Families and first-time pilots want a foldable camera quadcopter drone that slips into a small bag and films indoors or on calm, dry days. We sell online only. Broken arms, chipped rotors and craft that arrive dead eat the margin through returns, so the drone must survive its parcel and clumsy landings, and an owner must be able to change a damaged rotor at home.

The pilot aims the view from level to straight down while flying. The craft holds its place over a floor and notices a wall ahead, behind or to either side. Owners want to fly again without waiting for a recharge. No wiring may show.

The maker is a toy and consumer electronics factory with moulding, metalworking, painting and assembly lines. Its regional suppliers offer machining, castings, pressings, springs, rubber, textiles, electronics, motors, optics, batteries and packaging.

| Need | Target or limit |
|---|---|
| Volume | 200,000 a year |
| Price | $60 retail; $18 factory cost |
| Packed, everything fitted | 140 × 105 × 80 mm at most |
| Span in flight, rotors included | 330 mm at most, either way |
| Flying mass | 140 g at most |
| Supply | 3.7 V; 18 W mean in flight |
| Flight time | 9 minutes |
| Lift on a full charge | at least 1.3 × weight |
| View | 90°, level to straight down |
| Obstacle warning | pale wall at 0.5 m, four sides |
| Charging | micro-USB B cable, 5 V, 0.5 A at most |
| Drop | 1 m onto a wooden floor, no breakage |

# The design

**What the limits mean**

I estimate a flying mass of 110 g, but size the lift for 122 g, or 1.20 N, to cover wires and scatter. Each rotor then carries 0.30 N on average in hover. A 1 m drop brings 0.122 × 9.81 × 1 = 1.2 J, mostly into a leg, an arm hinge or the camera. Nine minutes at 18 W takes 2.7 Wh.

**Lift from about 18 watts**

1. **Rotors of 117 mm.** They make the craft 293 mm wide and 255 mm long in flight, with 21 mm between front and rear rotor tips. Ideal hover power rises as the diameter falls, so 80 mm rotors would need 117/80 = 1.46 times as much. With 13.5 W of the 17 W going to the motors at about 110 g, that makes about 23 W and breaks the power limit.

2. **Geared brushed motors.** Brushless motors with four controllers would take too much of the $18. The choice is a 7 × 20 mm coreless motor of 63,000 rpm at 3.7 V and 0.5 ohm, which gives about 0.56 mN m per ampere. A rotor needs 2.75 mN m in hover at about 110 g. Driven directly, that is 4.9 A and 12 W of winding heat. Through 4.5 to 1 it is about 1.35 A with losses, and 0.9 W.

3. **Reserve at full speed.** The rotor needs 4.5 mN m at 8,800 rpm, for which the motor takes about 2.2 A. The winding drops 1.1 V, and the remaining 2.6 V gives about 44,000 rpm, or 9,800 rpm at the rotor. Four rotors then lift an estimated 1.8 N.

4. **Motor along the arm.** An upright motor, its gear and the rotor hub stack to about 26 mm. Passing under a front arm, that would hang less than 3 mm off the floor. Lying in the 9.4 mm beam, the motor drives a 36-tooth crown gear with an 8-tooth pinion. The 1.5 mm steel shaft runs in two bronze bushes, and the gear's hub passes the lift to the upper one.

**Four arms inside 105 mm**

5. **Stacked arms.** With fixed arms the pods alone span 199 mm. Folding front and rear arms side by side would add about 19 mm a side to the 94 mm width. So the rear arms fold first, forward, and pass beneath the front ones.

6. **Leaning hinges.** An open rear hub tops out at 33 mm above the floor, but the front beams start at 30 mm. The rear hinges lean 2° forward, which brings the hub down to about 29 mm as it folds. Upright hinges would collide.

7. **Hinges that take landings.** Each arm turns on a hollow post with a body screw up its middle. The front knuckles, which carry the legs, are 10 mm across and 5.5 mm high; the rear ones are 9.2 and 4.5 mm. A rubber ring squeezed from 1.5 to 1.2 mm takes up play and adds drag. A tooth snaps behind a moulded spring when the arm is open, and the shell's slot edges are the stops.

8. **Swinging blades.** Each blade turns freely on a post, lies along its arm when packed and gives way when it hits something. One screw releases the cap, both blades and the hub that carries them. A hub pressed on the shaft would not be an owner's job, so only a small core is pressed on. Its square end drives the hub, and the cap clamps the hub on its flange.

**A view that tilts, and eyes above the rotors**

9. **Servo inside the camera.** A servo in the body would need a crank and rod. Here its shaft is pressed into the left cheek, so the housing turns itself. Even a 10 g camera with its weight 10 mm off the axis needs only 1 mN m; the servo is rated at 8. A second camera in the belly watches the floor.

10. **Obstacle head on the roof.** Sensors in the body's sides would have turning blades in view. The head puts four infrared emitters 63 mm above the floor, 11 mm over the front hub caps. One receiver sits under a light-guiding knob. The head plugs in, so a hard knock can unplug it.

**Energy that can be swapped**

11. **A pack with its own charger.** The 0.85 Ah cell needs over 3 hours at 0.27 A, so a fixed cell would ground the owner. The pack slides out of the tail, charges on its own and lets a spare fly. Bevelled lower edges allow one way in, and the cell has 1.5 mm to swell.

**Making 200,000 a year**

- Shells, trim, cage, tray, lid, arms, covers, camera housing, cheeks, bracket and head are injection-moulded ABS: tough, and able to hold self-tapping screws. Walls are about 1 to 1.2 mm, with draft. Slides form the cable window, latch gap and other side openings.
- The front arm is symmetrical, so one design serves both sides. Rear arms are handed, but share one cover design.
- Lenses, power key and receiver knob are moulded polycarbonate; the camera window is moulded acrylic, gated outside the lens's view.
- Pinions, hub cores, hubs and caps are moulded PA6, the crown gears acetal and the blades polypropylene. Blade edges are 0.65 mm so that they fill.
- Shafts are headed from stainless wire and knurled. Boards are etched FR4; the barometer's foam pad is die cut.
- Bought: motors, bushes, rubber rings, servo, camera and Wi-Fi modules, protected cell, connectors, lamps, switch and 36 screws.

**Wires through a folding hinge**

Each motor pair runs inside its arm, leaves by the knuckle and loops before its plug. The camera's leads loop behind the tilt axis and enter the chin. Wi-Fi, servo, head and headlamp plugs have five, three, four and two poles, so none fits another kind's socket.

**Order of assembly**

1. Press in bushes, pinions and gears; lay each motor and gear in its arm, press on the hub core over a feeler and screw on the cover.
2. Close the camera round its module and servo, add cheeks and bracket, and screw it under the nose.
3. Solder the battery plug's leads to the flight board. Fit the belly camera, Wi-Fi module, battery plug, cage and board.
4. Drop rings and arms on their posts and plug in the leads.
5. Plug in the leads of the nose trim and upper shell, fit both, then drive six screws from below.
6. Fit hubs, blades and caps, then the head and the pack.

For service, the same six screws open the body.

**Check against the brief**

- **Packed size:** met, 124 × about 94 × 72 mm with the head on, within 140 × 105 × 80 mm.
- **Span:** met, 293 × 255 mm of the 330 mm allowed.
- **Mass:** met on the 110 g estimate, and at 122 g, both under 140 g.
- **Supply and power:** missed in hover at 122 g by calculation. At about 110 g the switched motors average 4 × 1.35 A × 2.5 V = 13.5 W, and with the electronics the cell gives about 4.6 A × 3.7 V = 17 W. At 122 g the motors take 13.5 × (122/110)^1.5 = 15.8 W, which makes about 19 W in all, over the 18 W. The craft must be lightened or its blades made more efficient. The mean over a flight with climbs is to be tested.
- **Flight time:** to be tested. By calculation, 18 W for 0.15 h takes 2.7 Wh of the cell's 0.85 × 3.7 = 3.1 Wh; at 19 W it is 2.9 Wh.
- **Lift:** to be tested, as the margin is thin. By estimate all four rotors give 1.8/1.20 = 1.5, but the front pair carries 55% and limits a level climb to 0.90/(0.55 × 1.20) = 1.36. At half charge the 1.5 falls to about 1.25, and the front pair's 1.36 to about 1.14. Whether a first-time pilot can manage with that stays open; if not, it takes stronger motors or less weight.
- **View:** drawn for 90°, with no travel to spare. Moulding scatter may leave about 2° of play, so room to turn slightly past both ends has to be worked out.
- **Obstacle warning:** to be tested; I expect about 0.6 m.
- **Charging:** 0.27 A is within the limit; the charging circuit is still to be tested.
- **Drop and parcel:** to be tested, above all at the front hinges and camera.
- **Rotor change:** met for the blades, the hub and its cap, which one screw frees; the core stays pressed on its shaft and is not an owner's job. How true the hub runs at 8,800 rpm has to be tested.
- **Flying again without a wait:** met with a spare pack.
- **Holding its place:** to be tested with the belly camera.
- **Hidden wiring:** missed; the leads run inside, but may be glimpsed beside the hinges and behind a lowered camera. Both places must be covered before release, clear of the moving arms and camera. It has to be worked out how the covers close the slots while the arms fold by 107° and 125°, and how the camera's leads stay free to loop through its 90°. The model does not yet have these covers.
- **Volume:** not yet shown. Moulding suits nearly every made piece, but 200,000 craft need 1.6 million blades a year; mould cavities, cycle times and assembly times have to be planned.
- **Cost:** not costed, so neither the $18 nor the $60 is shown; parts, moulding and assembly must be priced before release. Brushed motors, the shared arm and cover designs, and moulded springs and latches serve it.
- **Balance:** the front rotors carry an estimated 55% of the weight. The cell sits as far aft as the tail allows, and the controller must trim the rest.

design.py (build123d, millimetres) builds the pieces and their assembly, and ends with product, the parts list, where each made piece names the folder of its shop programs. Its other words: bodies: what moves as one, the first standing still; joins: how the copies of a body hold; joints: a tree, each at 0 in the pose drawn; stops: copies that meet at the end of a range; couples: gears, screws, belts and cables; followers: pushed along until they touch; cables: drawn only; order: each copy with the way it comes from, and how far; show: about six seconds of the product at work; limbs: a latch, tab or flap that bends as part of its piece; yearly: how many are made in a year; spec: the ratings, loads, sizes and flows of such a product; drives: what moves each axis; tools: tool points with their payload; balances: it walks, flies, swims or balances. Part 1 of 3:

FILE: design.py
"""Folding camera quadcopter. The nose points to -y, the craft's left side to +x."""
import functools
import math

from build123d import *


# ---- all mouldings
WALL, SHELL, STOUT, RIB, DRAFT = 1.0, 1.1, 1.2, 1.0, 1.0  # walls of small pieces, of the body and of the camera
COVE, ROOT = 0.5, 0.3  # radii of the inside corners between walls, and at the roots of ribs and bosses
SHUT_OFF = 2.5  # lean of the edges of notches and windows
SMALL, LARGE = 1.2, 1.4  # self-tapping screws
PILOT = {SMALL: 0.95, LARGE: 1.1}
CLEAR = {SMALL: 1.45, LARGE: 1.7}
SINK = {SMALL: 2.7, LARGE: 3.1}
BOSS = {SMALL: 2.9, LARGE: 3.3}
SUNK_BOSS = 4.5
LAMP, LAMP_SEAT = 3.0, 3.05  # T-1 lamps and emitters

# ---- skeleton: rotor axis at the underside of its pod, heading of the arm, hinge in the arm's own frame
FRONT_POD, FRONT_HEADING, FRONT_HINGE = (88, -67.4, 29.8), -23.2, (-70.5, 0, 5.8)
REAR_POD, REAR_HEADING, REAR_HINGE = (77.1, 70.2, 10.8), 38, (-73.7, -4.8, 4.5)
LEAN = 2  # the front hinges lean toward their pods and the rear ones forward, so that the folded arms pass each other
FRONT_FOLD, REAR_FOLD = 107, 125
TILT_AXIS, TILT = (0, -64.8, 15.9), 90
HEAD_AT = (0, -26, 63)

# ---- body
BELLY, CHIN, TAIL, TAIL_HALF, WAIST_END = 8.6, -52.2, 39.5, 15.6, 32
WAIST, SHOULDER, NOSE_FLOOR = 19.5, 28, 33
NOSE, NOSE_HALF, NOSE_CORNER = -77.7, 14.4, -66.2
SEAM_FRONT, SEAM_MID, SEAM_REAR = 39, 32, 20.3
TRIM_BOTTOM, TRIM_TOP, TRIM_END, TRIM_CORNER = 36.6, 44.8, -63.5, 1.4
BRACKET = ((19.6, 8.4), (27.5, 18.5), (27.5, 27.3), (19, 33))  # rear hinge bracket in plan
BRACKET_FLOOR, BRACKET_CORNER = 11.3, ((26.6, 17.35), (27.5, 19.4))
BRACKET_ROOF = (((27.5, 19.4, 25.5), (1, -0.16, 0.7)), ((WAIST, 13, 30.5), (0.4, -0.13, 1)))  # its outer bevel and its top: a point and the normal
BRACKET_BLEND, BRACKET_GUSSETS = 2.5, (-100, -65, -30, 5, 40)  # its blend into the flank, and headings from the rear hinge
GROOVES, GROOVE_SIZE = (22.5, 23.7, 24.9), (0.3, 0.6)
# y, height of the shoulder's edge, foot of the ridge, half width and height of the ridge, crown
ROOF = ((-81, 44.8, 46.6, 16.8, 47.4, 47.8), (-68, 45.4, 47.4, 16, 49.1, 49.7), (-52, 45.8, 48, 14.6, 51, 51.7),
        (-28, 45.8, 48.4, 12.5, 52.5, 53.2), (0, 45, 48, 11.6, 52.4, 53), (24, 44.1, 47.2, 11.4, 50.9, 51.4),
        (44, 43, 45.2, 11.4, 48.4, 48.9))
SCOOP_HALF, SCOOP_FRONT, SCOOP_BACK, SCOOP_FLOOR = 12.3, -69, -54.8, 48.5
GRILLE_SLOTS, GRILLE_PITCH, GRILLE_WIDTH = 19, 1.25, 0.6
DIMPLE, DIMPLE_AT = 2, (11.6, 26.4, 50.4)  # at the rear corners of the roof
NECK_HALF, NECK_FRONT, NECK_BACK, WELL_FLOOR = 8, 5, 4.5, 50.2
NECK_PLAY, NECK_TAB, NECK_BARB = 0.1, 5, 0.45
NECK_BOX, NECK_GUIDE, NECK_GUIDE_LENGTH = 6, (4.1, 5.2), 5.4  # two guides enter before the pins, and only the right way round
KEY_AT, KEY_SIZE, KEY_CORNER = (0, 12.5, 49.6), (15, 24), 5
KEY_TRAVEL, KEY_PLAY = 0.3, 0.3
KEY_TAB, KEY_PEG, KEY_HINGE, KEY_POST = 6, -22.5, -17, 3.2  # the key hangs on a springy tab, which is bonded on a peg of the roof
FOOT_AT, FOOT_SIZE = (8.3, 24.5), (5.6, 14)  # rear feet
NOSE_SCREW, TONGUE, BRACKET_SCREW = (22.8, -55), 3.9, (9, -53.9)
FRONT_SLOT_TOP, FRONT_SLOT_END = 41.2, -30.5
WINDOW = ((15.8, 43.7), (16.3, 42.2), (19.9, 37.9), (24.6, 37.9), (25.2, 38.6), (25.2, 43.2), (24.7, 43.7))  # headlight, seen from the front
HEADLAMP, LENS_FLANGE = (22, -64.4, 40.8), (20, 25.9)

# ---- hinges
KNUCKLES, KNUCKLE_HEIGHTS = (10, 9.2), (5.5, 4.5)  # front, rear; the front ones take the landing
POST, POST_DRAFT, POST_PLAY, POST_WEB, SPIGOT, NOSE_POST = 5.75, 2.6, 0.2, 2, 0.8, 5.05
RING_BORE, RING_CORD, RING_GAP, RING_SEAT = 6, 1.5, 1.2, 8.5  # the ring is squeezed 20%
# detents: a tooth on each knuckle pushes a spring of the body aside, and clicks in behind its ramp as the arm meets its stop
TOOTH_TIP, TOOTH_LAND, TOOTH_FLANK, TOOTH_HEADINGS, REAR_TOOTH_FOOT = 6.5, 0.6, 28, (180, 180 - REAR_HEADING), 7.4
FRONT_SPRING, FRONT_SPRING_ROOT = ((13.7, 16.5), (-58, -36.45), (35.8, 41)), -53.5  # on the nose trim
SPRING_RESTS = (-51.2, -61.4)  # the lower shell backs that spring from within, and its tongue from without
FRONT_RAMP = ((16.5, -40.4), (17.65, -38.1), (17.65, -37.8), (16.5, -36.45))
REAR_SPRING, REAR_RAMP, REAR_SPRING_TOP = ((14.6, 16.1), (20.7, 27.7)), (1.1, 0.85), 19.3  # on the floor of the belly

# ---- battery bay and boards
BOARD_AT, BOARD_SIZE, BOARD_THICK, BOARD_HOLE, CORNER = (0, 4, 33), (30, 56), 0.8, (12, 22), 1.5
PACK_HALF, PACK_FRONT, PACK_BACK, PACK_BOTTOM, PACK_RIM = 13.8, -9, 46, 10.6, 22.1
BAY_HALF, BAY_TOP, SKIRT_BOTTOM = PACK_HALF + 0.25, PACK_RIM + WALL + 0.25, 19.5
PACK_KEY, PACK_LEAD_IN, PACK_GRIP, SILL = 2, 0.8, 1.3, PACK_BOTTOM - 0.2  # the tray's lower edges are bevelled, so that the pack enters one way up
CELL, CELL_AT = (25, 42, 9), (0, 23.6, PACK_BOTTOM + WALL)  # it has 1.5 of room to swell
LATCH_HALF, LATCH_ROOT, LATCH_END, LATCH_GAP, LATCH_THICK = 8, 25, 44.5, 1.75, 1.8  # about 5 N on the ridge frees the pack
LATCH_BARB, LATCH_RIDGE, LATCH_SWING = 0.95, 3, 4.6
LATCH_TOP = PACK_RIM + WALL + LATCH_GAP + LATCH_THICK
POWER_AT, POWER_SIZE, BLADE_PITCH = (-5, 17.6), (9, 5), 4
PLUG_FACE, PLUG_LENGTH, PLUG_REST = PACK_FRONT - WALL - 0.1, 5, 2.6
USB_AT, USB_SIZE, USB_MOUTH, USB_LENGTH = (6.3, 16.5), (7.5, 2.8), PACK_FRONT + 0.45, 5  # micro-USB B
PACK_BOARD, PACK_BOARD_TOP = (24.6, 9), POWER_AT[1] - POWER_SIZE[1] / 2
PACK_BOARD_AT = (0, PACK_FRONT + SHELL + 0.05 + PACK_BOARD[1] / 2, PACK_BOARD_TOP - BOARD_THICK)
CELL_PADS, CELL_PAD_ROW, CHARGE_LAMP, PACK_VENTS = (-4, -7, -10), -0.9, (1, -0.4), (1, 3.2, 5.4, 7.6, 9.8)  # plus, minus and thermistor
CAGE_SCREWS = ((11.5, -12.5), (16.5, 7.5))
GUIDE_RIBS = (-5, 13, 30)
BUTTON_AT, BUTTON_HEIGHT = (0, KEY_AT[1] - BOARD_AT[1]), 2.5
BAROMETER_AT, BAROMETER_PAD = (0, -0.5), (7, 6, 3)
AERIAL_AT, SUPPLY_ROW, LEAD_SLOT = (-2.4, 26.4), -19.3, -19.4
MOTOR_SOCKETS = ((11, -13.5, 90), (-11, -13.5, 270), (11, 13.5, 90), (-11, 13.5, 270))
SIGNAL_SOCKETS = ((-4.3, -24.5, 0), (4.3, -24.5, 0), (12, -4.5, 90), (-12, -6.5, 90), (-12, -1.2, 90))  # Wi-Fi module, servo, head, left and right headlamp
SIGNAL_POLES = (5, 3, 4, 2, 2)  # each kind of lead has a pole count of its own, so that it fits no other socket
MOTOR_TOP, MOTOR_PITCH, SIGNAL_TOP, SIGNAL_PITCH = 8.1, 2.5, 5.7, 1.25  # mated JST EH and Molex PicoBlade plugs
PLUG_WAY = (7.1, 3.6)  # a PicoBlade plug passes through
WIFI_AT, WIFI_SIZE, WIFI_PEG = (0, -37, 21), (20, 22, 3), (8, 4)
BELLY_CAMERA = (0, -37)
CHIN_WINDOW = (4.5, 10.6, 24.5)  # the camera's leads swing through all its height

# ---- arm, in its own frame: rotor axis at the origin, x outward, z from the underside of the pod
POD, POD_TOP, POD_SHOULDER, POD_CROWN, POD_SEAM = 19, 13.2, 10.5, 14, 3.9
BULGE, BULGE_OUT, BULGE_TOP = 18, 2.8, 6.3
BEAM, BEAM_BOTTOM, BEAM_TOP, BEAM_START, ARM_WALL, ARM_DRAFT = 9.4, 0.2, 11.9, -11.8, 0.95, 0.6
RAMPS, NECK_BOTTOM, NECK_TOP, NECK_END = ((-52, -57.5), (-48.5, -55)), 4.5, 10.4, -63  # front, rear
CHANNEL, CHANNEL_ROOF, CHANNEL_ENDS = 3, 1.8, (-65.2, -68.3)  # the leads' way through the solid necks
REAR_ROOT = ((-65.6, BEAM / 2), (-75.6, -1.6), (-72.8, -8.4), (-63.8, -BEAM / 2))  # the crank from the beam to the knuckle, in plan
CRANK_BLEND, CRANK_HEADING, CRANK_RISE = 8, 18, ((8.7, 8.8), (10.3, 10.6), (13.2, 11.7))  # its top curves up beside the bracket, by distance from the hinge
CRANK_PIP = (-61.6, 3.4)
EARS, ARM_SCREW, EAR_TOP = (-8.8, 5.65), -42, 8.8
VENTS, VENT_SIZE, VENT_ROW = (-11.7, -16.2, -20.7), (3, 1.7), 2.3
OUTLETS, OUTLET_SIZE = (-14.2, -17.7, -21.2), (2.2, 4.4)  # under the motor
LEG_TOP, LEG_FOOT = (5.4, 7.9, 10), (4.1, 4.2, 4.7)  # centre, length, width
NUB = 4.8

# ---- drive
MOTOR, MOTOR_LENGTH, MOTOR_FACE, MOTOR_AXIS, MOTOR_SHAFT = 7, 20, -8.6, 6.2, 1.0
CRADLES, SADDLE_TOP, SADDLE_PRESS = ((-10, MOTOR_FACE + 0.05), (-25.5, -24.5)), 4.2, 0.04  # the rear saddle stands where the cover can spring
CRUSH_RIB, CRUSH_PRESS, CRUSH_ANGLE = 0.8, 0.2, 25  # two ribs in the rear saddle keep the can from turning
MODULE, PINION_TEETH, CROWN_TEETH, SHIFT, BACKLASH, TIP_GAP = 0.4, 8, 36, 0.45, 0.14, 0.14
PINION_TIP, PINION_ROOT, PINION_WIDTH = 2.1, 1.28, 3
SHAFT, SHAFT_TIP, SHAFT_ENDS, PRESS = 1.5, 1.4, (-0.4, 17.5), 0.05  # the tip is thinner, so that its knurl passes the bush
BUSH, BUSH_LENGTH, BUSH_FLANGE, BUSH_BOSS = 3, 2.5, (4, 0.4), 5
UPPER_BUSH, LOWER_BUSH, END_FLOAT = 11.05, 2.2, 0.08  # the faces of their flanges; the hub core is pressed down on a feeler, which sets the float
BUSH_SEAT = BUSH - 0.03
BUSH_RIBS, BUSH_CRUSH = 3, 0.08  # crush ribs in its seat hold the upper bush against the gears' downward push
CROWN_IN, CROWN_OUT, CROWN_BASE = 6.9, 7.85, 3.05
GEAR_HUB = (3.6, LOWER_BUSH + 0.4, UPPER_BUSH)  # thrust lifts it against the upper bush

# ---- rotor, in the arm's heights
HUB_STEM, HUB_FOOT, HUB_PLATE, HUB_DECK, CAP_UNDER, CAP_TOP = 5, UPPER_BUSH + BUSH_LENGTH + END_FLOAT, 17.5, 18.7, 20.8, 22.2
HUB_SEAT, CAP_SEAT, CAP_PEG = 20.5, 21.1, 1.1  # one screw holds the cap and the hub, and two pegs clock the cap
CORE_FLANGE, CORE_SQUARE, CORE_PLAY, CORE_GAP = (7.4, 1), (3.2, 0.6), 0.03, 0.1  # the core ends short of the cap, so that the cap clamps the hub
HUB_BORE_END = SHAFT_ENDS[1] + 0.3
HUB_SIZE, BLADE_HINGE, BLADE_POST, HUB_STOP = (20.6, 7.8), 6.3, 2.9, (2.1, 2.95)
EYE, EYE_HEIGHT, BLADE_LENGTH = 6.8, 1.9, 52.2
BLADE_EDGE = 0.65  # a thinner edge won't fill
# span from the hinge, leading edge (y, z), trailing edge (y, z), thickness, camber
BLADE = ((2, 2.2, 1.1, -2.2, 0.9, 1.2, 0.05), (5, 3.3, 1.4, -2.9, 0.35, 1.2, 0.1), (8.5, 5.5, 1.8, -5.9, -1.3, 1.1, 0.5),
         (12.5, 6, 1.6, -8.4, -2.3, 1, 0.7), (30, 5.1, 0.2, -5.9, -2.3, 0.85, 0.5), (53, 3.8, -1.4, -2.9, -2.2, 0.8, 0.25))
BLADE_SWING = (101, 90)  # toward the leading edge, toward the trailing edge

# ---- camera, in its own frame: x along the tilt axis, y up, z forward
CAMERA, CAMERA_CORNER, CAMERA_CHIN, CAMERA_FRONT, CAMERA_BACK = (24.4, 18.6), 2.8, 2.7, 9.8, 11.2
CAMERA_SCREWS = ((-9.2, 6.3), (8.9, -5.9))
PANE = ((-10.9, 3), (6.6, 3), (9.4, -4.6), (6, -8), (-9, -8), (-10.9, -6.1))
PANE_GATE = (-6.5, -4)  # on the pane's back, where the vestige stands free in a corner of the hood, out of the lens's view
FUNNEL_FLOOR, LENS_AT, LENS_BARREL, MODULE_SIZE = 7.4, (0, -0.7), 5.4, 8
AXLE, AXLE_END, SERVO_SHAFT, SERVO_FLAT, SERVO_END = 5, 10.9, 2.6, 0.9, 13.4
SERVO = ((-3.4, 10.6), (-3.1, 3.1), (STOUT - CAMERA_BACK, 3))
CHEEK_IN, CHEEK_STEPS, CHEEK_BACK, CHEEK_ARM = 12.6, ((17.6, 5), (14.2, 6.4), (10.6, 7.7)), 9.4, 7.8
CHEEK_SCREW, CHEEK_TAB, BRACKET_DEPTH, BRACKET_HALF = (5.4, 2.4), (-6, -2), 3, 18
BRACKET_GUSSET, GUSSET_END = (1.5, 9), -62  # thickness and height; it takes a blow from below to the nose

# ---- head, in its own frame: y up, z forward from the crease. Stations: z, half width, lobe radius, flat top
HEAD_CREASE, HEAD_NOSE, HEAD_TAIL = (0, 15, 7.2, 6.3), (21, 13.6, 6.3, 6.05), (-13, 13.3, 5.8, 5.55)
FACE_SIZE, FACE_SEAT, EYE_RING, KNOB = (25.2, 10.2), 19.5, 5.2, 5
HEAD_SCREW, HEAD_WEBS = (5.4, 2.2), ((4.5, 5.5), (3.25, 7.5))  # the webs tie its front and its rear boss to the roof
FACE_PEG, FACE_PEG_AT, FACE_BACK = 1.6, (9.6, 0), -1.5  # the face is gated on a peg that passes through its seat, so the vestige stands free in the head
IR_BOARD, IR_BOARD_AT, IR_THICK, RECEIVER_HEIGHT = (18, 22), (0, -4.2, 3.9), 1.0, 5.1
EMITTER_SEATS, EMITTER_SLEEVE, LEAD_RUN, LEAD_PITCH = (FACE_SEAT - 2.5, HEAD_TAIL[0] + 3.8, HEAD_CREASE[1] - 3.8), 4.2, 3.9, 2.5  # front, rear and side
EMITTER_PADS = ((0, IR_BOARD_AT[2] - EMITTER_SEATS[0] + LEAD_RUN, 0), (0, IR_BOARD_AT[2] - EMITTER_SEATS[1] - LEAD_RUN, 180),
                (EMITTER_SEATS[2] - LEAD_RUN, IR_BOARD_AT[2], 90), (LEAD_RUN - EMITTER_SEATS[2], IR_BOARD_AT[2], 270))  # on the board: front, rear, left, right
HEAD_PINS, HEAD_PLUG, HEAD_SOCKET = (-3, -1, 1, 3), 2.7, (8.4, 2.4, 4.3)  # 2 mm header
PLUG_ROW = IR_BOARD_AT[2] - HEAD_PLUG
KNOB_FOOT, KNOB_ROD, KNOB_PIT = HEAD_CREASE[3] - WALL - 0.15, 2.6, (1.5, 0.75)  # the pit is a cone of 90 degrees, so that it reflects level rays totally

SIDES = (1, -1)


# ---------------------------------------------------------------- features
def tan(degrees):
    return math.tan(math.radians(degrees))


def cut(*tools):
    add(list(tools), mode=Mode.SUBTRACT)


def both(solid):
    """A feature and its twin on the right side."""
    return [solid, solid.mirror(Plane.YZ)]


def outline(points, plane=Plane.XY):
    """A polygon; a third number rounds that corner."""
    face = Face(Wire.make_polygon([plane.from_local_coords(p[:2]) for p in points]))
    for u, v, radius in (p for p in points if len(p) == 3):
        face = face.fillet_2d(radius, [face.vertices().sort_by_distance(plane.from_local_coords((u, v)))[0]])
    return face


def prism(points, plane, start, end):
    return Solid.extrude(outline(points, plane.offset(start)), plane.z_dir * (end - start))


def boss(at, d, z0, z1, draft=DRAFT, plane=Plane.XY):
    """A round boss or hole, d across at z0, that narrows toward z1."""
    base = Plane(plane.from_local_coords((*at, z0)), x_dir=plane.x_dir, z_dir=plane.z_dir * math.copysign(1, z1 - z0))
    high = abs(z1 - z0)
    return Solid.make_cone(d / 2, d / 2 - high * tan(draft), high, base) if draft else Solid.make_cylinder(d / 2, high, base)


def rib(x, y, z, draft=0.0):
    """A rib or pocket over the ranges x and y at z[0], that narrows toward z[1]."""
    (x0, x1), (y0, y1), high = sorted(x), sorted(y), abs(z[1] - z[0])
    if not draft:
        return Solid.make_box(x1 - x0, y1 - y0, high, Plane((x0, y0, min(z))))
    k = high * tan(draft)
    with BuildPart() as part:
        loft([outline([(x0 + e, y0 + e), (x1 - e, y0 + e), (x1 - e, y1 - e), (x0 + e, y1 - e)], Plane.XY.offset(h)) for e, h in zip((0, k), z)], ruled=True)
    return part.part


def rounded(size, corner, z, at=(0, 0)):
    with BuildSketch(Plane.XY.offset(z)) as sketch:
        with Locations(at):
            RectangleRounded(*size, corner)
    return sketch.sketch


def tub(size, corner, z0, z1, at=(0, 0), inset=0.0, draft=DRAFT):
    """A rounded block of that size at z0, less inset all round, that narrows toward z1."""
    with BuildPart() as part:
        loft([rounded((size[0] - 2 * e, size[1] - 2 * e), max(corner - e, 0.3), z, at) for e, z in ((inset, z0), (inset + abs(z1 - z0) * tan(draft), z1))], ruled=True)
    return part.part


def facet(a, b, z, lean):
    """The plane through the edge from a to b at height z, solid on its left; it leans inward going up by lean."""
    out = Vector(b[1] - a[1], a[0] - b[0]).normalized()
    return Plane((*a, z), z_dir=out * math.cos(math.radians(lean)) + Vector(0, 0, math.sin(math.radians(lean))))


def upright(at, heading):
    """The plane in which a side view is drawn from that place toward that heading."""
    along = Vector(1, 0, 0).rotate(Axis.Z, heading)
    return Plane((at[0], at[1], 0), x_dir=along, z_dir=along.cross(Vector(0, 0, 1)))


def faceted(planes, z0, z1, inset=0.0, symmetric=True):
    """A block between two heights, trimmed by planes and their mirror images."""
    with BuildPart() as part:
        add(rib((-150, 150), (-150, 150), (z0, z1)))
        for plane in planes:
            o, n = plane.origin - plane.z_dir * inset, plane.z_dir
            for s in SIDES if symmetric and abs(n.X) > 1e-6 else (1,):
                split(bisect_by=Plane((s * o.X, o.Y, o.Z), z_dir=(s * n.X, n.Y, n.Z)), keep=Keep.BOTTOM)
    return part.part


def corners(part, hollow):
    """The hollow or the proud edges of a part, where its faces meet at more than 30 degrees; the longest first."""
    sides = {}
    for face in part.faces():
        for edge in face.edges():
            sides.setdefault(edge, []).append(face.normal_at(edge @ 0.5))
    bends = {edge: normals[0].cross(normals[-1]).dot(edge % 0.5) for edge, normals in sides.items()}
    return sorted((edge for edge, bend in bends.items() if (-bend if hollow else bend) > 0.5), key=lambda edge: -round(edge.length, 2))


def coved(room, where, radius=COVE):
    """A room with those corners rounded whose middles meet the condition."""
    return room.fillet(radius, [edge for edge in corners(room, hollow=False) if where(edge @ 0.5)])


def rooted(part, where, radius=ROOT):
    """A part with those inside corners rounded whose middles meet the condition."""
    return part.fillet(radius, [edge for edge in corners(part, hollow=True) if where(edge @ 0.5)])


def footed(feature, plane, radius=ROOT):
    """A rib or boss that stands on a wall's face in that plane, with its root rounded."""
    wall = plane.location * rib((-150, 150), (-150, 150), (0, -WALL))
    return rooted(feature.split(plane) + wall, lambda p: abs(plane.to_local_coords(p).Z) < 0.01, radius) - wall


def arm_place(pod, heading, side=1):
    return Location((side * pod[0], pod[1], pod[2]), 90 - side * (90 - heading))


def hinge_plane(pod, heading, hinge, toward):
    """The underside of a left knuckle, square to its hinge, which leans toward that heading."""
    return Plane((arm_place(pod, heading) * Location(hinge)).position, z_dir=Vector(tan(LEAN), 0, 1).rotate(Axis.Z, toward))


FRONT_PIVOT = hinge_plane(FRONT_POD, FRONT_HEADING, FRONT_HINGE, FRONT_HEADING)
REAR_PIVOT = hinge_plane(REAR_POD, REAR_HEADING, REAR_HINGE, -90)
POSTS = tuple(zip((FRONT_PIVOT, REAR_PIVOT), KNUCKLE_HEIGHTS))


def body_screws():
    """The screws between the shells on the left side: x, y and the height at which the shells' bosses meet."""
    return [(*NOSE_SCREW, TRIM_BOTTOM + WALL), *(tuple(p.from_local_coords((0, 0, high))) for p, high in POSTS)]


# ---------------------------------------------------------------- body skin
def roof_section(y, edge, foot, half, ridge, crown, inset):
    right = [Vector(30, y, 10), Vector(30, y, edge - 1.05 * inset), Vector(WAIST + 0.4 - 0.3 * inset, y, foot - 1.15 * inset), Vector(half - 0.2 * inset, y, ridge - 1.03 * inset)]
    bulge = (right[2] + right[3]) / 2 + Vector(0.1, 0, 0.16) * (ridge - foot)
    edges = [Edge.make_line(right[0], right[1]), Edge.make_line(right[1], right[2]), Edge.make_three_point_arc(right[2], bulge, right[3])]
    flip = lambda p: Vector(-p.X, p.Y, p.Z)
    return Face(Wire([*edges, Edge.make_three_point_arc(right[3], (0, y, crown - inset), flip(right[3])), *(e.mirror(Plane.YZ) for e in edges[::-1]), Edge.make_line(flip(right[0]), right[0])]))


def tail_facets(lean):
    return [facet((WAIST, WAIST_END), (TAIL_HALF, TAIL), SEAM_REAR, lean), facet((TAIL_HALF, TAIL), (0, TAIL), SEAM_REAR, lean)]


def flank_facets():
    return [facet((WAIST, -60), (WAIST, 0), SEAM_FRONT, -0.8), facet((18.1, -60), (18.1, 0), BELLY, -8)]


def bracket_facets(lean):
    return [*(facet(a, b, SEAM_REAR, lean) for a, b in zip(BRACKET, BRACKET[1:])), facet(*BRACKET_CORNER, SEAM_REAR, lean), facet((9, 35), (0, 35), SEAM_REAR, lean)]


@functools.cache
def upper_skin(inset=0.0):
    """The canopy with its shoulders and hinge brackets; with an inset, the room under it."""
    nose = [(0, NOSE), (NOSE_HALF, NOSE), (SHOULDER, NOSE_CORNER)]
    side, back = ((SHOULDER, NOSE_CORNER), (SHOULDER, -27.7)), ((SHOULDER, -27.7), (WAIST, -23.3))
    waist = faceted([facet((WAIST, -60), (WAIST, 0), 26, DRAFT), facet((0, -60), (9, -60), 26, 0), *tail_facets(DRAFT),
                     facet((9, 28.5), (0, 28.5), 51, 50), facet((WAIST, 30), (TAIL_HALF, 35), 43.5, 42)], 15, 60, inset)
    shoulders = faceted([facet(*nose[:2], TRIM_TOP, DRAFT), facet(*nose[1:], TRIM_TOP, DRAFT), facet(*side, SEAM_FRONT, DRAFT), facet(*back, SEAM_FRONT, DRAFT),
                         facet(*nose[:2], TRIM_TOP + 1, 28), facet(*nose[1:], TRIM_TOP + 0.2, 36), facet(*side, 44.6, 48), facet(*back, 44.5, 22), Plane((SHOULDER, -27.7, 44), z_dir=(0.65, 0.75, 1)),
                         facet((9, -22), (0, -22), SEAM_FRONT, 0)], SEAM_FRONT - inset, 60, inset)
    brackets = faceted([*bracket_facets(DRAFT), facet(*BRACKET[:2], 26.2, 35), *(Plane(at, z_dir=normal) for at, normal in BRACKET_ROOF)], 15, 40, inset)
    with BuildPart() as skin:
        loft([roof_section(*row, inset) for row in ROOF])
        add(waist + shoulders, mode=Mode.INTERSECT)
        add(brackets)
        if not inset:
            flank = lambda p: abs(abs(p.X) - WAIST) < 0.3 and BRACKET[0][1] < p.Y < WAIST_END and SEAM_REAR + 5 < p.Z < 36
            fillet([edge for edge in skin.edges() if flank(edge @ 0.5) and edge.length > 12], BRACKET_BLEND)
        # air scoop in the bonnet, and the well for the head's neck
        low = SCOOP_FLOOR - inset
        lip, foot, top = (SCOOP_FRONT, low + 1.2), (SCOOP_BACK + 2.3 * inset, low - 0.5 * inset), SCOOP_FLOOR + 4.6
        with BuildSketch(Plane.YZ):
            with BuildLine():
                ThreePointArc(lip, ((SCOOP_FRONT + SCOOP_BACK) / 2, low + 1.25), foot)
                Polyline(foot, (SCOOP_BACK + 2.1, top), (SCOOP_FRONT, top), lip)
            make_face()
        extrude(amount=SCOOP_HALF + inset, both=True, mode=Mode.SUBTRACT)
        k = NECK_PLAY + inset
        cut(rib((-NECK_HALF - k, NECK_HALF + k), (HEAD_AT[1] - NECK_FRONT - k, HEAD_AT[1] + NECK_BACK + k), (WELL_FLOOR - inset, 56)))
    return skin.part


@functools.cache
def nose_block(inset=0.0):
    """The underside of the nose and shoulders; the trim is a band of it."""
    return faceted([facet((0, NOSE), (NOSE_HALF, NOSE), TRIM_TOP, -19), facet((NOSE_HALF, NOSE), (SHOULDER, NOSE_CORNER), TRIM_TOP, -3.3),
                    facet((SHOULDER, NOSE_CORNER), (SHOULDER, -37), SEAM_FRONT, -DRAFT), facet((SHOULDER, -37), (WAIST, FRONT_SLOT_END), SEAM_FRONT, -DRAFT),
                    facet((0, -57), (9, -57), NOSE_FLOOR, -82.5)], NOSE_FLOOR + inset, 47, inset)


@functools.cache
def lower_skin(inset=0.0):
    """The belly with the nose, the hinge brackets and the rear feet; with an inset, the room in it."""
    with BuildPart() as skin:
        add(faceted([*flank_facets(), facet((0, CHIN), (9, CHIN), NOSE_FLOOR, -DRAFT), *tail_facets(-DRAFT)], BELLY + inset, 47, inset))
        add(nose_block(inset))
        add(faceted(bracket_facets(-DRAFT), BRACKET_FLOOR + inset, 25, inset))
        add(both(tub(FOOT_SIZE, 2, BELLY + 2 * WALL, inset, FOOT_AT, inset, draft=3)))
        if not inset:  # the corners under the nose, the brackets and the belly
            fillet([edge for edge in corners(skin.part, hollow=True) if round((edge @ 0.5).Z, 2) in (NOSE_FLOOR, BRACKET_FLOOR, BELLY)], COVE)
    return skin.part


def under_seam(upper):
    """All that lies under the rim of the upper or the lower shell. The two rims part at the trim and at the side vent."""
    nose = ([(-110, TRIM_TOP), (TRIM_END + 0.12, TRIM_TOP, TRIM_CORNER), (TRIM_END + 0.45, SEAM_FRONT)] if upper else
            [(-110, TRIM_BOTTOM), (TRIM_END, TRIM_BOTTOM, TRIM_CORNER), (TRIM_END + 0.15, SEAM_FRONT)])
    vent = [(-2.2, 31), (0.9, 30.7)] if upper else [(1, 23)]
    rim = [*nose, (-24, SEAM_FRONT), (-22.5, SEAM_MID), (-2.6, SEAM_MID), *vent, (4.9, 22.7), (5.9, SEAM_REAR), (80, SEAM_REAR)]
    return prism([*rim, (80, -30), (-110, -30)], Plane.YZ, -70, 70)


def bay_mouth(half, z0, z1, bevel=0.0):
    k = abs(z1 - z0) * tan(SHUT_OFF)
    side = [(half - bevel, z0), (half, z0 + bevel)] if bevel else [(half, z0)]
    return prism([*side, (half + k, z1), (-half - k, z1), *((-x, z) for x, z in side[::-1])], Plane.XZ, -50, -34)


def slot(points, z0, z1, true_at=None):
    """A notch for an arm, with draft toward z1; its outline is true at z0, or at that height."""
    lean = math.copysign(SHUT_OFF, z0 - z1)
    return faceted([facet(a, b, true_at or z0, lean) for a, b in zip(points, points[1:] + points[:1])], *sorted((z0, z1)), symmetric=False)


def open_stop():
    """Two points of the face that an open front arm bears on."""
    place = arm_place(FRONT_POD, FRONT_HEADING)
    return [tuple((place * Location((FRONT_HINGE[0] + run, -BEAM / 2, 0))).position)[:2] for run in (4, 24)]


def rear_stop(flank, fold, runs):
    """Two points of the face that a flank of the rear arm's root bears on, at that fold."""
    a, b = (Vector(*p) - Vector(*REAR_HINGE[:2]) for p in flank)
    return [tuple(REAR_PIVOT.origin + (a + (b - a) * run).rotate(Axis.Z, REAR_HEADING - fold))[:2] for run in runs]


def lower_notches():
    front = slot([*open_stop(), (44, FRONT_SLOT_END), (17, FRONT_SLOT_END), (17, -38)], NOSE_FLOOR + SHELL, 45)
    rear = slot([*rear_stop(REAR_ROOT[2:], REAR_FOLD, (0.6, 1.6)), (40, 5), (40, 40), *rear_stop(REAR_ROOT[1::-1], 0, (1.5, 0.45))], BRACKET_FLOOR + SHELL, 24, REAR_PIVOT.origin.Z - 1)
    return [*both(front), *both(rear), bay_mouth(BAY_HALF, SILL, 24, PACK_KEY + 0.1)]


def upper_notches():
    front = slot([*open_stop(), (44, -18), (WAIST + 0.1, -18), (WAIST + 0.1, -40)], FRONT_SLOT_TOP, SEAM_FRONT - 1)
    return [*both(front), bay_mouth(BAY_HALF, BAY_TOP, 19), bay_mouth(LATCH_HALF + 0.4, LATCH_TOP + 0.2, 19), tub(KEY_SIZE, KEY_CORNER, 55, KEY_AT[2] - 1, KEY_AT[:2], inset=0.04, draft=-SHUT_OFF)]


def counterbores():
    return [s for x, y, z in body_screws() for s in both(boss((x, y), SINK[LARGE], z - POST_WEB, z - 12, -0.6))]


def post_spigot(play):
    """The upper shell holds the top of each front post by a spigot."""
    x, y, z = body_screws()[1]
    return boss((x, y), BOSS[LARGE] + play, z + 0.3, z - SPIGOT - play, 8)


def socket_pocket(size, z0, z1, draft=0.0):
    x, y, middle = size[0] / 2, size[1] / 2, HEAD_AT[1] - HEAD_PLUG
    return rib((-x, x), (middle - y, middle + y), (z0, z1), draft)


def socket_seat():
    """The head's socket rests on a ledge at each end; its lead and plug pass between them."""
    floor = WELL_FLOOR - HEAD_SOCKET[2]
    return [socket_pocket((HEAD_SOCKET[0] + 0.1, HEAD_SOCKET[1] + 0.1), floor, WELL_FLOOR + 1, -0.5), socket_pocket(PLUG_WAY, floor - WALL, WELL_FLOOR + 1, -0.5)]


def plug_room():
    """The battery plug is shut in between ribs of the belly and lips of the cage."""
    (x, z), (wide, high) = POWER_AT, POWER_SIZE
    return rib((x - wide / 2 - 0.1, x + wide / 2 + 0.1), (PLUG_FACE - PLUG_LENGTH - 0.1, PLUG_FACE + 0.1), (z - high / 2, z + high / 2 + 0.1))


def chin_window(y0, y1):
    return rib((-CHIN_WINDOW[0], CHIN_WINDOW[0]), (y0, y1), CHIN_WINDOW[1:])


# ---------------------------------------------------------------- body
def upper_room():
    """The room under the canopy, rounded but for the short, flat corners at which the tail's and the shoulders' bevels run out."""
    tail = lambda p: abs(p.X) > TAIL_HALF and p.Y > ROOF[5][0] and p.Z > SEAM_FRONT
    shoulder = lambda p: abs(p.X) > SHOULDER - 3 and p.Y > -28 and p.Z > FRONT_SLOT_TOP
    return coved(upper_skin(SHELL), lambda p: p.Z > SEAM_REAR and abs(p.Z - SEAM_FRONT + SHELL) > 0.01 and not tail(p) and not shoulder(p))


def roof_over(room, at):
    """The plane of a room's ceiling over that place, facing down; it lies a shade inside the wall, which may be curved."""
    spot, normal = max(room.find_intersection_points(Axis((*at, 0), (0, 0, 1))), key=lambda hit: hit[0].Z)
    return Plane(spot + normal * 0.02, z_dir=-normal)


def make_upper_shell():
    room = upper_room()
    with BuildPart() as inside:
        # screw bosses, with ribs that press on the trim and the knuckles
        for (x, y, z), (pivot, high), (across, along) in zip(body_screws(), ((None, 0), *POSTS), ((2.5, 3.5), (4.4, 4.6), (3.8, 4))):
            top = z + (13 if z < TRIM_TOP - 6 else 7.5)
            column = boss((x, y), BOSS[LARGE], z - 0.3, top, -0.6) + [rib((x - a, x + a), (y - b, y + b), (z - 0.3, top), -0.5) for a, b in ((across, 0.7), (0.7, along))]
            column = rooted(column, lambda p: True, COVE).split(pivot.offset(high) if pivot else Plane.XY.offset(z))
            flat = rib((x - across + 0.8, x + across - 0.4), (y - along + (1 if pivot is REAR_PIVOT else 0.2), y + along - 0.2), (z, top))  # the root is rounded as far as the roof runs flat
            column += footed(column, roof_over(room, (x, y))) & flat
            if pivot is FRONT_PIVOT:
                column += post_spigot(0)
            if pivot is REAR_PIVOT:  # a web ties the outer rib to the bracket's wall
                web = rib((x + 3, 30), (y - 0.7, y + 0.7), (z - 0.3, top), -0.5)
                column += footed(web, -bracket_facets(DRAFT)[1].offset(0.02 - SHELL)) & rib((x, 30), (y - 2, y + 2), (SEAM_REAR + 0.4, top))
            add(both(column - boss((x, y), PILOT[LARGE], z - 1, z + 4.7, 0)))
        add(upper_skin(WALL / 2) + (nose_block(WALL / 2) & under_seam(True)), mode=Mode.INTERSECT)
    with BuildPart() as shell:
        add(upper_skin())
        cut(room, under_seam(True))
        # seats of the power key and of the head's socket
        add(tub(KEY_SIZE, KEY_CORNER, KEY_AT[2] + KEY_PLAY, 55, KEY_AT[:2], inset=-1.3, draft=-DRAFT) & upper_skin(WALL / 2))
        at = (0, KEY_AT[1] + KEY_PEG)
        add((boss(at, KEY_POST, KEY_AT[2], 55, -DRAFT) & upper_skin(WALL / 2)) + boss(at, 1.6, KEY_AT[2], KEY_AT[2] - 1.6, 4))
        pocket = socket_pocket((HEAD_SOCKET[0] + 2 * STOUT, PLUG_WAY[1] + 2 * SHELL), WELL_FLOOR - 0.5, WELL_FLOOR - HEAD_SOCKET[2] - WALL, 0.5)
        add(footed(pocket, -Plane.XY.offset(WELL_FLOOR - SHELL)))
        cut(*upper_notches(), *socket_seat())
        add(rooted(shell.part, lambda p: abs(p.X) < KEY_SIZE[0] / 2 + 2 and KEY_AT[1] + KEY_HINGE < p.Y < ROOF[5][0] + 3 and p.Z > KEY_AT[2], COVE), mode=Mode.REPLACE)
        add(inside.part)
        for y in GROOVES:
            cut(*both(rib((BRACKET[1][0] - GROOVE_SIZE[0], 30), (y - GROOVE_SIZE[1] / 2, y + GROOVE_SIZE[1] / 2), (SEAM_REAR - 0.5, 28), -0.7)))
        cut(*both(boss(DIMPLE_AT[:2], DIMPLE, DIMPLE_AT[2], 52, -20)))
        with BuildSketch(Plane.XY.offset(SCOOP_FLOOR + 0.3)):
            with Locations((0, SCOOP_BACK)):
                with GridLocations(GRILLE_PITCH, 0, GRILLE_SLOTS, 1):
                    Rectangle(GRILLE_WIDTH, 2.2)
        extrude(amount=3, mode=Mode.SUBTRACT)
        # slots for the head's barbs and guides
        cut(*both(rib((NECK_GUIDE[0] - 0.1, NECK_GUIDE[1] + 0.1), (HEAD_AT[1] - 0.1, HEAD_AT[1] + NECK_BACK + 0.1), (WELL_FLOOR, WELL_FLOOR - NECK_GUIDE_LENGTH - 1), -0.5)))
        with BuildSketch(Plane.XY.offset(WELL_FLOOR)):
            with Locations([(s * (NECK_HALF + NECK_PLAY - 0.8), HEAD_AT[1]) for s in SIDES]):
                Rectangle(1.6, NECK_TAB + 0.4)
        extrude(amount=-2, mode=Mode.SUBTRACT)
    return shell.part


def make_lower_shell():
    floor = BELLY + SHELL
    deck = Plane.XY.offset(floor)
    with BuildPart() as inside:
        # hollow hinge posts, each with a shoulder for its rubber ring
        for pivot, high in POSTS:
            add(both(boss((0, 0), POST + 2 * RING_GAP * tan(POST_DRAFT), -RING_GAP, high, POST_DRAFT, pivot)))
            add(both(boss((0, 0), RING_SEAT, -RING_GAP, -4, -POST_DRAFT, pivot)))
        cut(*both(post_spigot(0.1)))
        # posts and seats of the trim's tongues, and the rests that take the push of the front detents
        x, y = NOSE_SCREW
        seats = [rib((x - a, x + a), (y - b, y + b), (TRIM_BOTTOM, NOSE_FLOOR), -0.5) for a, b in ((SHOULDER - x - 1, RIB / 2), (RIB / 2, TONGUE - 0.3))]
        add(both(footed(boss(NOSE_SCREW, NOSE_POST, TRIM_BOTTOM + WALL, NOSE_FLOOR, -DRAFT) + seats, Plane.XY.offset(NOSE_FLOOR + SHELL))))
        (back, _), _, (_, high) = FRONT_SPRING
        rest = rib((back - 3.6, back + 0.02), (SPRING_RESTS[0] - STOUT, SPRING_RESTS[0]), (NOSE_FLOOR, high), 0.5)
        add(both(rest.split(Plane((back, 0, high - 0.8), z_dir=(1, 0, 0.6)), Keep.BOTTOM).split(Plane((back - 1.8, 0, high), z_dir=(-3, 0, 1)), Keep.BOTTOM)))
        edge, top = x + TONGUE, TRIM_BOTTOM + WALL
        add(both(prism([(edge, NOSE_FLOOR), (SHOULDER, NOSE_FLOOR), (SHOULDER, top + 0.8), (edge + 0.3, top + 0.8), (edge, top)], Plane.XZ, -SPRING_RESTS[1], STOUT - SPRING_RESTS[1])))
        # gussets round the rear posts
        low, high = BRACKET_FLOOR + SHELL - 0.3, REAR_PIVOT.origin.Z - RING_GAP - 0.2
        for heading in BRACKET_GUSSETS:
            add(both(prism([(3, low), (RING_SEAT / 2 + 1.9, low), (RING_SEAT / 2 - 0.2, high), (3, high)], upright(tuple(REAR_PIVOT.origin), heading), -RIB / 2, RIB / 2)))
        # springs of the rear detents
        ((back, face), (front, end)), (deep, long) = REAR_SPRING, REAR_RAMP
        blade = outline([(back, front), (face - deep, front), (face, front + long), (face, end), (back, end)], Plane.XY.offset(floor - 0.3))
        add(both(footed(Solid.extrude_taper(blade, (0, 0, REAR_SPRING_TOP - floor + 0.3), 0.5), deck)))
        # posts for the cage, guides and rails for the battery
        for at in CAGE_SCREWS:
            add(both(footed(boss(at, BOSS[LARGE] - 0.2, BAY_TOP, BELLY, -0.6), deck, COVE) - boss(at, PILOT[LARGE], BAY_TOP, BAY_TOP - 5.7, 0)))
        for y in GUIDE_RIBS:
            guide = rib((BAY_HALF + 0.1, 16.6 if BRACKET[0][1] < y else SHOULDER), (y - SHELL / 2, y + SHELL / 2), (SKIRT_BOTTOM, BELLY - WALL), -0.5)
            add(both(footed(guide, deck)))
            if y < BRACKET[0][1]:
                add(both(footed(guide, -flank_facets()[1].offset(-SHELL)) & rib((0, WAIST), (y - 2, y + 2), (BELLY, SKIRT_BOTTOM))))
        add(both(footed(prism([(PACK_FRONT - 1, BELLY), (TAIL - 0.6, BELLY), (TAIL - 0.6, SILL - 0.2), (TAIL - 5, PACK_BOTTOM), (PACK_FRONT - 1, PACK_BOTTOM)], Plane.YZ, 2.5, 2.5 + RIB), deck)))
        # rests of the battery plug
        (x, z), y = POWER_AT, PLUG_FACE - PLUG_LENGTH / 2
        rests = [(SHELL / 2, PLUG_LENGTH / 2 + WALL, x + s * PLUG_REST) for s in SIDES] + [(POWER_SIZE[0] / 2 + STOUT, SHELL / 2, x)]
        rests = Part() + [rib((at - a, at + a), (y - b, y + b), (z - 1.5, BELLY), -0.5) for a, b, at in rests]
        add(footed(rooted(rests, lambda p: True, COVE), deck) - plug_room())
        # rests and pegs for the Wi-Fi module, and the pocket of the belly camera
        x, y = WIFI_PEG
        add(both(footed(rib((x - STOUT / 2, x + STOUT / 2), (WIFI_AT[1] - y - 1, WIFI_AT[1] + y + 1), (WIFI_AT[2], BELLY), -0.5), deck, COVE)))
        add(both(boss((x, WIFI_AT[1] + y), 1.1, WIFI_AT[2], WIFI_AT[2] + 1.2, 4)))
        add(footed(tub((10.6, 10.6), 1, BELLY, floor + 3, BELLY_CAMERA, draft=0), deck, COVE) - rib((-4.1, 4.1), (BELLY_CAMERA[1] - 4.1, BELLY_CAMERA[1] + 4.1), (floor + 1.2, 20)))
        # ribs that stiffen the flanks and locate the upper shell
        for y in (-19, -8):
            stiffener = rib((16.7, SHOULDER), (y - STOUT / 2, y + STOUT / 2), (SEAM_MID + 1.5, BELLY - WALL), -0.5)
            for flank in flank_facets():
                add(both(footed(stiffener, -flank.offset(-SHELL)) & rib((0, WAIST), (y - 2, y + 2), (BELLY, SEAM_MID))))
            add(both(stiffener - rib((WAIST - SHELL - 0.25, 30), (y - 2, y + 2), (SEAM_MID, 40))))
        add(lower_skin(WALL / 2), mode=Mode.INTERSECT)
    with BuildPart() as shell:
        add(lower_skin())
        cut(coved(coved(lower_skin(SHELL), lambda p: 2 * SHELL < p.Z < TRIM_TOP), lambda p: p.Z < 2 * SHELL, ROOT))
        add(under_seam(False), mode=Mode.INTERSECT)
        cut(*lower_notches(), chin_window(CHIN - 1, CHIN + 2))
        add(inside.part)
        # blocks that the open front arms bear on
        add(both(rib((SHOULDER - 3.1, SHOULDER - 0.6), (-49.6, -43), (SEAM_FRONT, NOSE_FLOOR + 0.5), -0.5).split(facet(*open_stop()[::-1], NOSE_FLOOR + SHELL, 0.5), Keep.BOTTOM)))
        # pads that the camera bracket's gussets bear on, each with a lip that locates it
        inner, outer = BRACKET_HALF - BRACKET_GUSSET[0], BRACKET_HALF
        add(both(rib((inner - 0.1, outer), (GUSSET_END, -56), (NOSE_FLOOR + 0.9, NOSE_FLOOR))))
        add(both(rib((inner - 0.1 - RIB, inner - 0.1), (GUSSET_END, -56), (NOSE_FLOOR + 0.9, NOSE_FLOOR - 1))))
        cut(*counterbores(), boss(BELLY_CAMERA, LENS_BARREL + 0.2, BELLY - 1, floor + 2, 0))
        for x, y, z in body_screws():
            cut(*both(boss((x, y), CLEAR[LARGE], z + 1, z - POST_WEB - 1, 0)))
        cut(*both(boss(BRACKET_SCREW, CLEAR[SMALL], NOSE_FLOOR - 1, NOSE_FLOOR + 2, 0)))
        # vents in the belly
        with BuildSketch(Plane.XY.offset(BELLY)):
            with Locations((0, 3)):
                with GridLocations(18, 4, 2, 6):
                    SlotOverall(8, 1.8)
        extrude(amount=SHELL, mode=Mode.SUBTRACT)
    return shell.part


def trim_wall(outer, inner):
    return nose_block(outer) - nose_block(inner)


def trim_band():
    return prism([(-90, TRIM_BOTTOM), (TRIM_END - 0.1, TRIM_BOTTOM, TRIM_CORNER), (TRIM_END + 0.05, TRIM_TOP, TRIM_CORNER), (-90, TRIM_TOP)], Plane.YZ, -40, 40)


def make_nose_trim():
    with BuildPart() as trim:
        add(trim_wall(0, WALL))
        add(trim_band(), mode=Mode.INTERSECT)
        # tongues that the nose screws clamp
        add(both(rib((NOSE_SCREW[0] - TONGUE, NOSE_SCREW[0] + TONGUE), (NOSE, NOSE_SCREW[1] + TONGUE), (TRIM_BOTTOM, TRIM_BOTTOM + WALL)) & nose_block(WALL / 2)))
        # springs of the front detents, each on a wing of its tongue
        (back, face), (start, end), (low, high) = FRONT_SPRING
        edge = NOSE_SCREW[0] - TONGUE + 1
        add(both(prism([(back + 0.3, start), (edge, start - 7), (edge, FRONT_SPRING_ROOT), (back + 0.3, FRONT_SPRING_ROOT)], Plane.XY, TRIM_BOTTOM, TRIM_BOTTOM + WALL)))
        spring = outline([(back, start), (face, start), *FRONT_RAMP, (back, end)], Plane.XY.offset(TRIM_BOTTOM))
        add(both(Solid.extrude_taper(spring, (0, 0, high - TRIM_BOTTOM), 0.5) + rib((back, face), (start, end), (TRIM_BOTTOM, low))))
        cut(*both(boss(NOSE_SCREW, NOSE_POST + 0.15, TRIM_BOTTOM - 1, TRIM_TOP, 0)), *both(prism(WINDOW, Plane.XZ, 60, 90)))
    return trim.part


def make_left_lens():
    window = outline(WINDOW, Plane.XZ.offset(60))
    x, y, z = HEADLAMP
    with BuildPart() as pane:
        extrude(Face(window.outer_wire().offset_2d(-0.06, Kind.INTERSECTION)), amount=30, dir=(0, -1, 0))
        add(trim_wall(0, 2 * WALL), mode=Mode.INTERSECT)
    with BuildPart() as lens:
        add(pane.part)
        add(rib(LENS_FLANGE, (-80, -60), (WINDOW[2][1] - 0.2, WINDOW[0][1] + 0.7)) & trim_wall(WALL, 2 * WALL))
        add(boss((x, z), LAMP + 2 * WALL, -y, -y + 8, -0.6, Plane.XZ) & nose_block(1.5 * WALL))
        cut(boss((x, z), LAMP_SEAT, -y, -y + 4.25, 0, Plane.XZ))
    return lens.part


def make_right_lens():
    with BuildPart() as lens:
        add(make_left_lens())
        mirror(about=Plane.YZ, mode=Mode.REPLACE)
    return lens.part


def key_body(inset):
    top = Plane((0, 0, 2.9 - inset), z_dir=(0, tan(3.8), 1))
    return tub(KEY_SIZE, KEY_CORNER, -WALL - inset, 6, inset=inset + 0.1, draft=0.6).split(top, Keep.BOTTOM)

def make_power_key():
    with BuildPart() as key:
        add(key_body(0))
        extrude(rounded((KEY_SIZE[0] + 2, KEY_SIZE[1] + 2), KEY_CORNER + 1, -WALL), amount=WALL)
        add(rib((-KEY_TAB / 2, KEY_TAB / 2), (KEY_PEG - KEY_TAB / 2, 0), (-WALL, 0)))
        cut(key_body(1.1), boss((0, KEY_PEG), 1.7, -WALL, 0, 0))
        with BuildSketch(Plane((0, 0, 2.9), x_dir=(1, 0, 0), z_dir=(0, tan(3.8), 1))):
            RectangleRounded(KEY_SIZE[0] - 4.4, KEY_SIZE[1] - 4, KEY_CORNER - 1.5)
        extrude(amount=0.3)
        add(boss((0, 0), 2, BOARD_AT[2] + BOARD_THICK + BUTTON_HEIGHT - KEY_AT[2], 2.4, -1.3))  # stem
    return key.part


def board_posts():
    """Screwed and pegged corners of the flight board."""
    x, y = BOARD_HOLE
    return [(x, BOARD_AT[1] + y), (-x, BOARD_AT[1] - y)], [(-x, BOARD_AT[1] + y), (x, BOARD_AT[1] - y)]


def make_battery_cage():
    top, half, back = BAY_TOP + WALL, BAY_HALF + WALL, PLUG_FACE - PLUG_LENGTH - 0.1
    x, z = POWER_AT
    screwed, pegged = board_posts()
    with BuildPart() as cage:
        with BuildSketch(Plane.XY.offset(BAY_TOP)):
            with Locations((0, 6.75)):
                RectangleRounded(2 * half, 54.5, 1)
            with Locations((0, CAGE_SCREWS[1][1])):
                SlotCenterToCenter(2 * CAGE_SCREWS[1][0] - 1.1, 4.8)
            # windows; the rear one is open for the latch, and the front ones for the battery's leads
            for at, size in (((0, 1.5), (21, 18)), ((0, 28.5), (18.4, 28)), ((0, LEAD_SLOT - 3), (18.4, 9)), ((4.6, LEAD_SLOT), (7.6, 18))):
                with Locations(at):
                    RectangleRounded(*size, 1.5, mode=Mode.SUBTRACT)
            with Locations([(s * a, b) for a, b in CAGE_SCREWS for s in SIDES]):
                Circle(CLEAR[LARGE] / 2, mode=Mode.SUBTRACT)
        extrude(amount=WALL)
        add(both(rib((BAY_HALF, half), (PACK_FRONT + 2, 33), (BAY_TOP, SKIRT_BOTTOM), 0.5)))
        # lips round the battery plug; the rear one stops the pack
        lips = [((x - 4, x + 4), y) for y in ((back - SHELL, back + 0.1), (PLUG_FACE, PACK_FRONT))] + [((x - SHELL / 2, x + SHELL / 2), (back, PLUG_FACE + 0.2))]
        add([rib(*lip, (BAY_TOP, z + 1.5), 0.5) - plug_room() for lip in lips])
        # a gable that props the board under the power switch
        gable = prism([(-half, top), (half, top), (2, BOARD_AT[2]), (-2, BOARD_AT[2])], Plane.XZ, -30, 30)
        add(rib((-half, half), (KEY_AT[1] - 0.6, KEY_AT[1] + 0.6), (top, BOARD_AT[2]), 0.5) & gable)
        add([boss(at, BOSS[LARGE], BOARD_AT[2], top, -DRAFT) for at in screwed + pegged])
        add([boss(at, CLEAR[LARGE] - 0.2, BOARD_AT[2], BOARD_AT[2] + 1.4, 4) for at in pegged])
        cut(*(boss(at, PILOT[LARGE], BOARD_AT[2], BOARD_AT[2] - 5.9, 0) for at in screwed))
    return cage.part


def keyed(block, inset):
    """A block with the pack's lower edges bevelled off it."""
    for s in SIDES:
        block = block.split(Plane((s * (PACK_HALF - PACK_KEY), 0, PACK_BOTTOM), z_dir=(s, 0, -1)).offset(-inset), Keep.BOTTOM)
    return block


def pack_tub(inset, z0, z1):
    return keyed(tub((2 * PACK_HALF, PACK_BACK - PACK_FRONT), 1.2, z0, z1, (0, (PACK_FRONT + PACK_BACK) / 2), inset, 0.5), inset)


def pack_room(front, back):
    """A room in the tray, with all its corners rounded."""
    return coved(keyed(rib((SHELL - PACK_HALF, PACK_HALF - SHELL), (front, back), (PACK_RIM, PACK_BOTTOM + WALL), 0.5), SHELL), lambda p: p.Z < PACK_RIM - 0.1)


def pack_notch(x, wide, z, y):
    top = wide / 2 + (PACK_RIM + 1 - z) * tan(SHUT_OFF)
    return prism([(x - wide / 2, z), (x + wide / 2, z), (x + top, PACK_RIM + 1), (x - top, PACK_RIM + 1)], Plane.XZ, -y - 1.3, -y + 1.3)


def pack_notches():
    """For the two sockets; the flare of the USB socket's mouth hangs below the board's face."""
    return [pack_notch(POWER_AT[0], POWER_SIZE[0], PACK_BOARD_TOP, PACK_FRONT), pack_notch(USB_AT[0], USB_SIZE[0] + 0.6, PACK_BOARD_TOP - 0.3, PACK_FRONT)]


def make_battery_tray():
    behind = PACK_BOARD_AT[1] + PACK_BOARD[1] / 2 + 0.05
    with BuildPart() as tray:
        add(pack_tub(0, PACK_RIM, PACK_BOTTOM))
        split(bisect_by=Plane((0, PACK_FRONT + PACK_LEAD_IN, PACK_BOTTOM), z_dir=(0, -1, -1)), keep=Keep.BOTTOM)
        # a bulkhead between the two rooms takes the plugs' push and parts the charger from the cell
        cut(pack_room(PACK_FRONT + SHELL, behind + 0.07), pack_room(behind + SHELL + 0.07, PACK_BACK - SHELL), *pack_notches())
        cut(rib((SHELL - PACK_HALF, PACK_HALF - SHELL), (behind - WALL, behind + SHELL + WALL), (PACK_RIM, PACK_RIM - 1.5), 0.5), pack_notch(CELL_PADS[1], 8, PACK_BOARD_TOP + 1, behind + 0.6))
        # ledges for the board
        inside = pack_tub(WALL / 2, PACK_RIM, PACK_BOTTOM + WALL / 2)
        add([ledge & inside for ledge in both(rib((PACK_BOARD[0] / 2 - 0.9, PACK_HALF), (PACK_FRONT, behind + 0.5), (PACK_BOTTOM, PACK_BOARD_AT[2])))])
        # a lip for the finger that draws the pack
        lip = prism([(PACK_BACK - 2.5, PACK_BOTTOM), (PACK_BACK - 0.5, PACK_BOTTOM), (PACK_BACK - 1, PACK_BOTTOM - PACK_GRIP), (PACK_BACK - 2.3, PACK_BOTTOM - PACK_GRIP)], Plane.YZ, -LATCH_HALF, LATCH_HALF)
        add(footed(lip, -Plane.XY.offset(PACK_BOTTOM)))
    return tray.part


def latch_gap(end):
    """The room between the lid and its latch."""
    low, k = PACK_RIM + WALL + 0.2, (end - LATCH_ROOT) * tan(0.55)
    return prism([(LATCH_ROOT, low), (end, low - k), (end, LATCH_TOP - LATCH_THICK + k), (LATCH_ROOT, LATCH_TOP - LATCH_THICK)], Plane.YZ, -LATCH_HALF, LATCH_HALF)


def make_battery_lid():
    top, catch = PACK_RIM + WALL, TAIL - SHELL - 0.3
    with BuildPart() as lid:
        extrude(rounded((2 * PACK_HALF, PACK_BACK - PACK_FRONT), 1.2, PACK_RIM, (0, (PACK_FRONT + PACK_BACK) / 2)), amount=WALL)
        add(both(rib((PACK_HALF - SHELL - 0.1 - RIB, PACK_HALF - SHELL - 0.1), (PACK_FRONT + SHELL + 0.3, PACK_BACK - SHELL - 0.3), (PACK_RIM - 1.3, PACK_RIM))))
        # fillers that hold the sockets down
        for (x, z), size in ((POWER_AT, POWER_SIZE), (USB_AT, USB_SIZE)):
            add(rib((x - size[0] / 2 + 0.1, x + size[0] / 2 - 0.1), (PACK_FRONT, PACK_FRONT + STOUT), (PACK_RIM, z + size[1] / 2), 0.5))
        split(bisect_by=Plane((0, PACK_FRONT + PACK_LEAD_IN, top), z_dir=(0, -1, 1)), keep=Keep.BOTTOM)
        # the latch stands over the closed lid, which is also its stop: a tongue with a barb and a thumb ridge
        barb = [(catch, LATCH_TOP), (catch, LATCH_TOP + LATCH_BARB), (catch - 0.6, LATCH_TOP + LATCH_BARB), (catch - 2.6, LATCH_TOP)]
        ridge = [(LATCH_END - 0.1, LATCH_TOP + LATCH_RIDGE), (LATCH_END - 1.4, LATCH_TOP + LATCH_RIDGE), (LATCH_END - 1.9, LATCH_TOP)]
        side = [(LATCH_ROOT - 4.5, top), (PACK_BACK, top), (LATCH_END + 0.2, top + 0.5), *ridge, *barb, (LATCH_ROOT - 1.5, LATCH_TOP)]
        add(prism(side, Plane.YZ, -LATCH_HALF, LATCH_HALF) & rib((-LATCH_HALF, LATCH_HALF), (0, PACK_BACK), (top, LATCH_TOP + LATCH_RIDGE), 0.5))
        cut(latch_gap(PACK_BACK))
        # vents over the charger; its lamp shines through one
        with BuildSketch(Plane.XY.offset(PACK_RIM)):
            with Locations([(x, CELL_PAD_ROW - 1) for x in PACK_VENTS]):
                SlotOverall(5, 1.1, rotation=90)
        extrude(amount=WALL, mode=Mode.SUBTRACT)
    return lid.part


def board_blank(size, thick, holes=(), d=0.0):
    with BuildPart() as board:
        with BuildSketch():
            RectangleRounded(*size, CORNER)
            if holes:
                with Locations(holes):
                    Circle(d / 2, mode=Mode.SUBTRACT)
        extrude(amount=thick)
    return board.part


def make_flight_board():
    return board_blank(BOARD_SIZE, BOARD_THICK, [(a * BOARD_HOLE[0], b * BOARD_HOLE[1]) for a in SIDES for b in SIDES], CLEAR[LARGE])


def emitter_holes():
    return [tuple((Location((x, y, 0), turn) * Pos(s * LEAD_PITCH / 2, 0)).position)[:2] for x, y, turn in EMITTER_PADS for s in SIDES]


def make_infrared_board():
    return board_blank(IR_BOARD, IR_THICK, [(x, PLUG_ROW) for x in HEAD_PINS] + emitter_holes(), 0.8)


def make_pack_board():
    return board_blank(PACK_BOARD, BOARD_THICK)


def make_barometer_pad():
    with BuildPart() as pad:
        extrude(rounded(BAROMETER_PAD[:2], CORNER, 0), amount=BAROMETER_PAD[2])
    return pad.part


# ---------------------------------------------------------------- arms
def beam_half(z):
    return BEAM / 2 - (z - BEAM_BOTTOM) * tan(ARM_DRAFT)
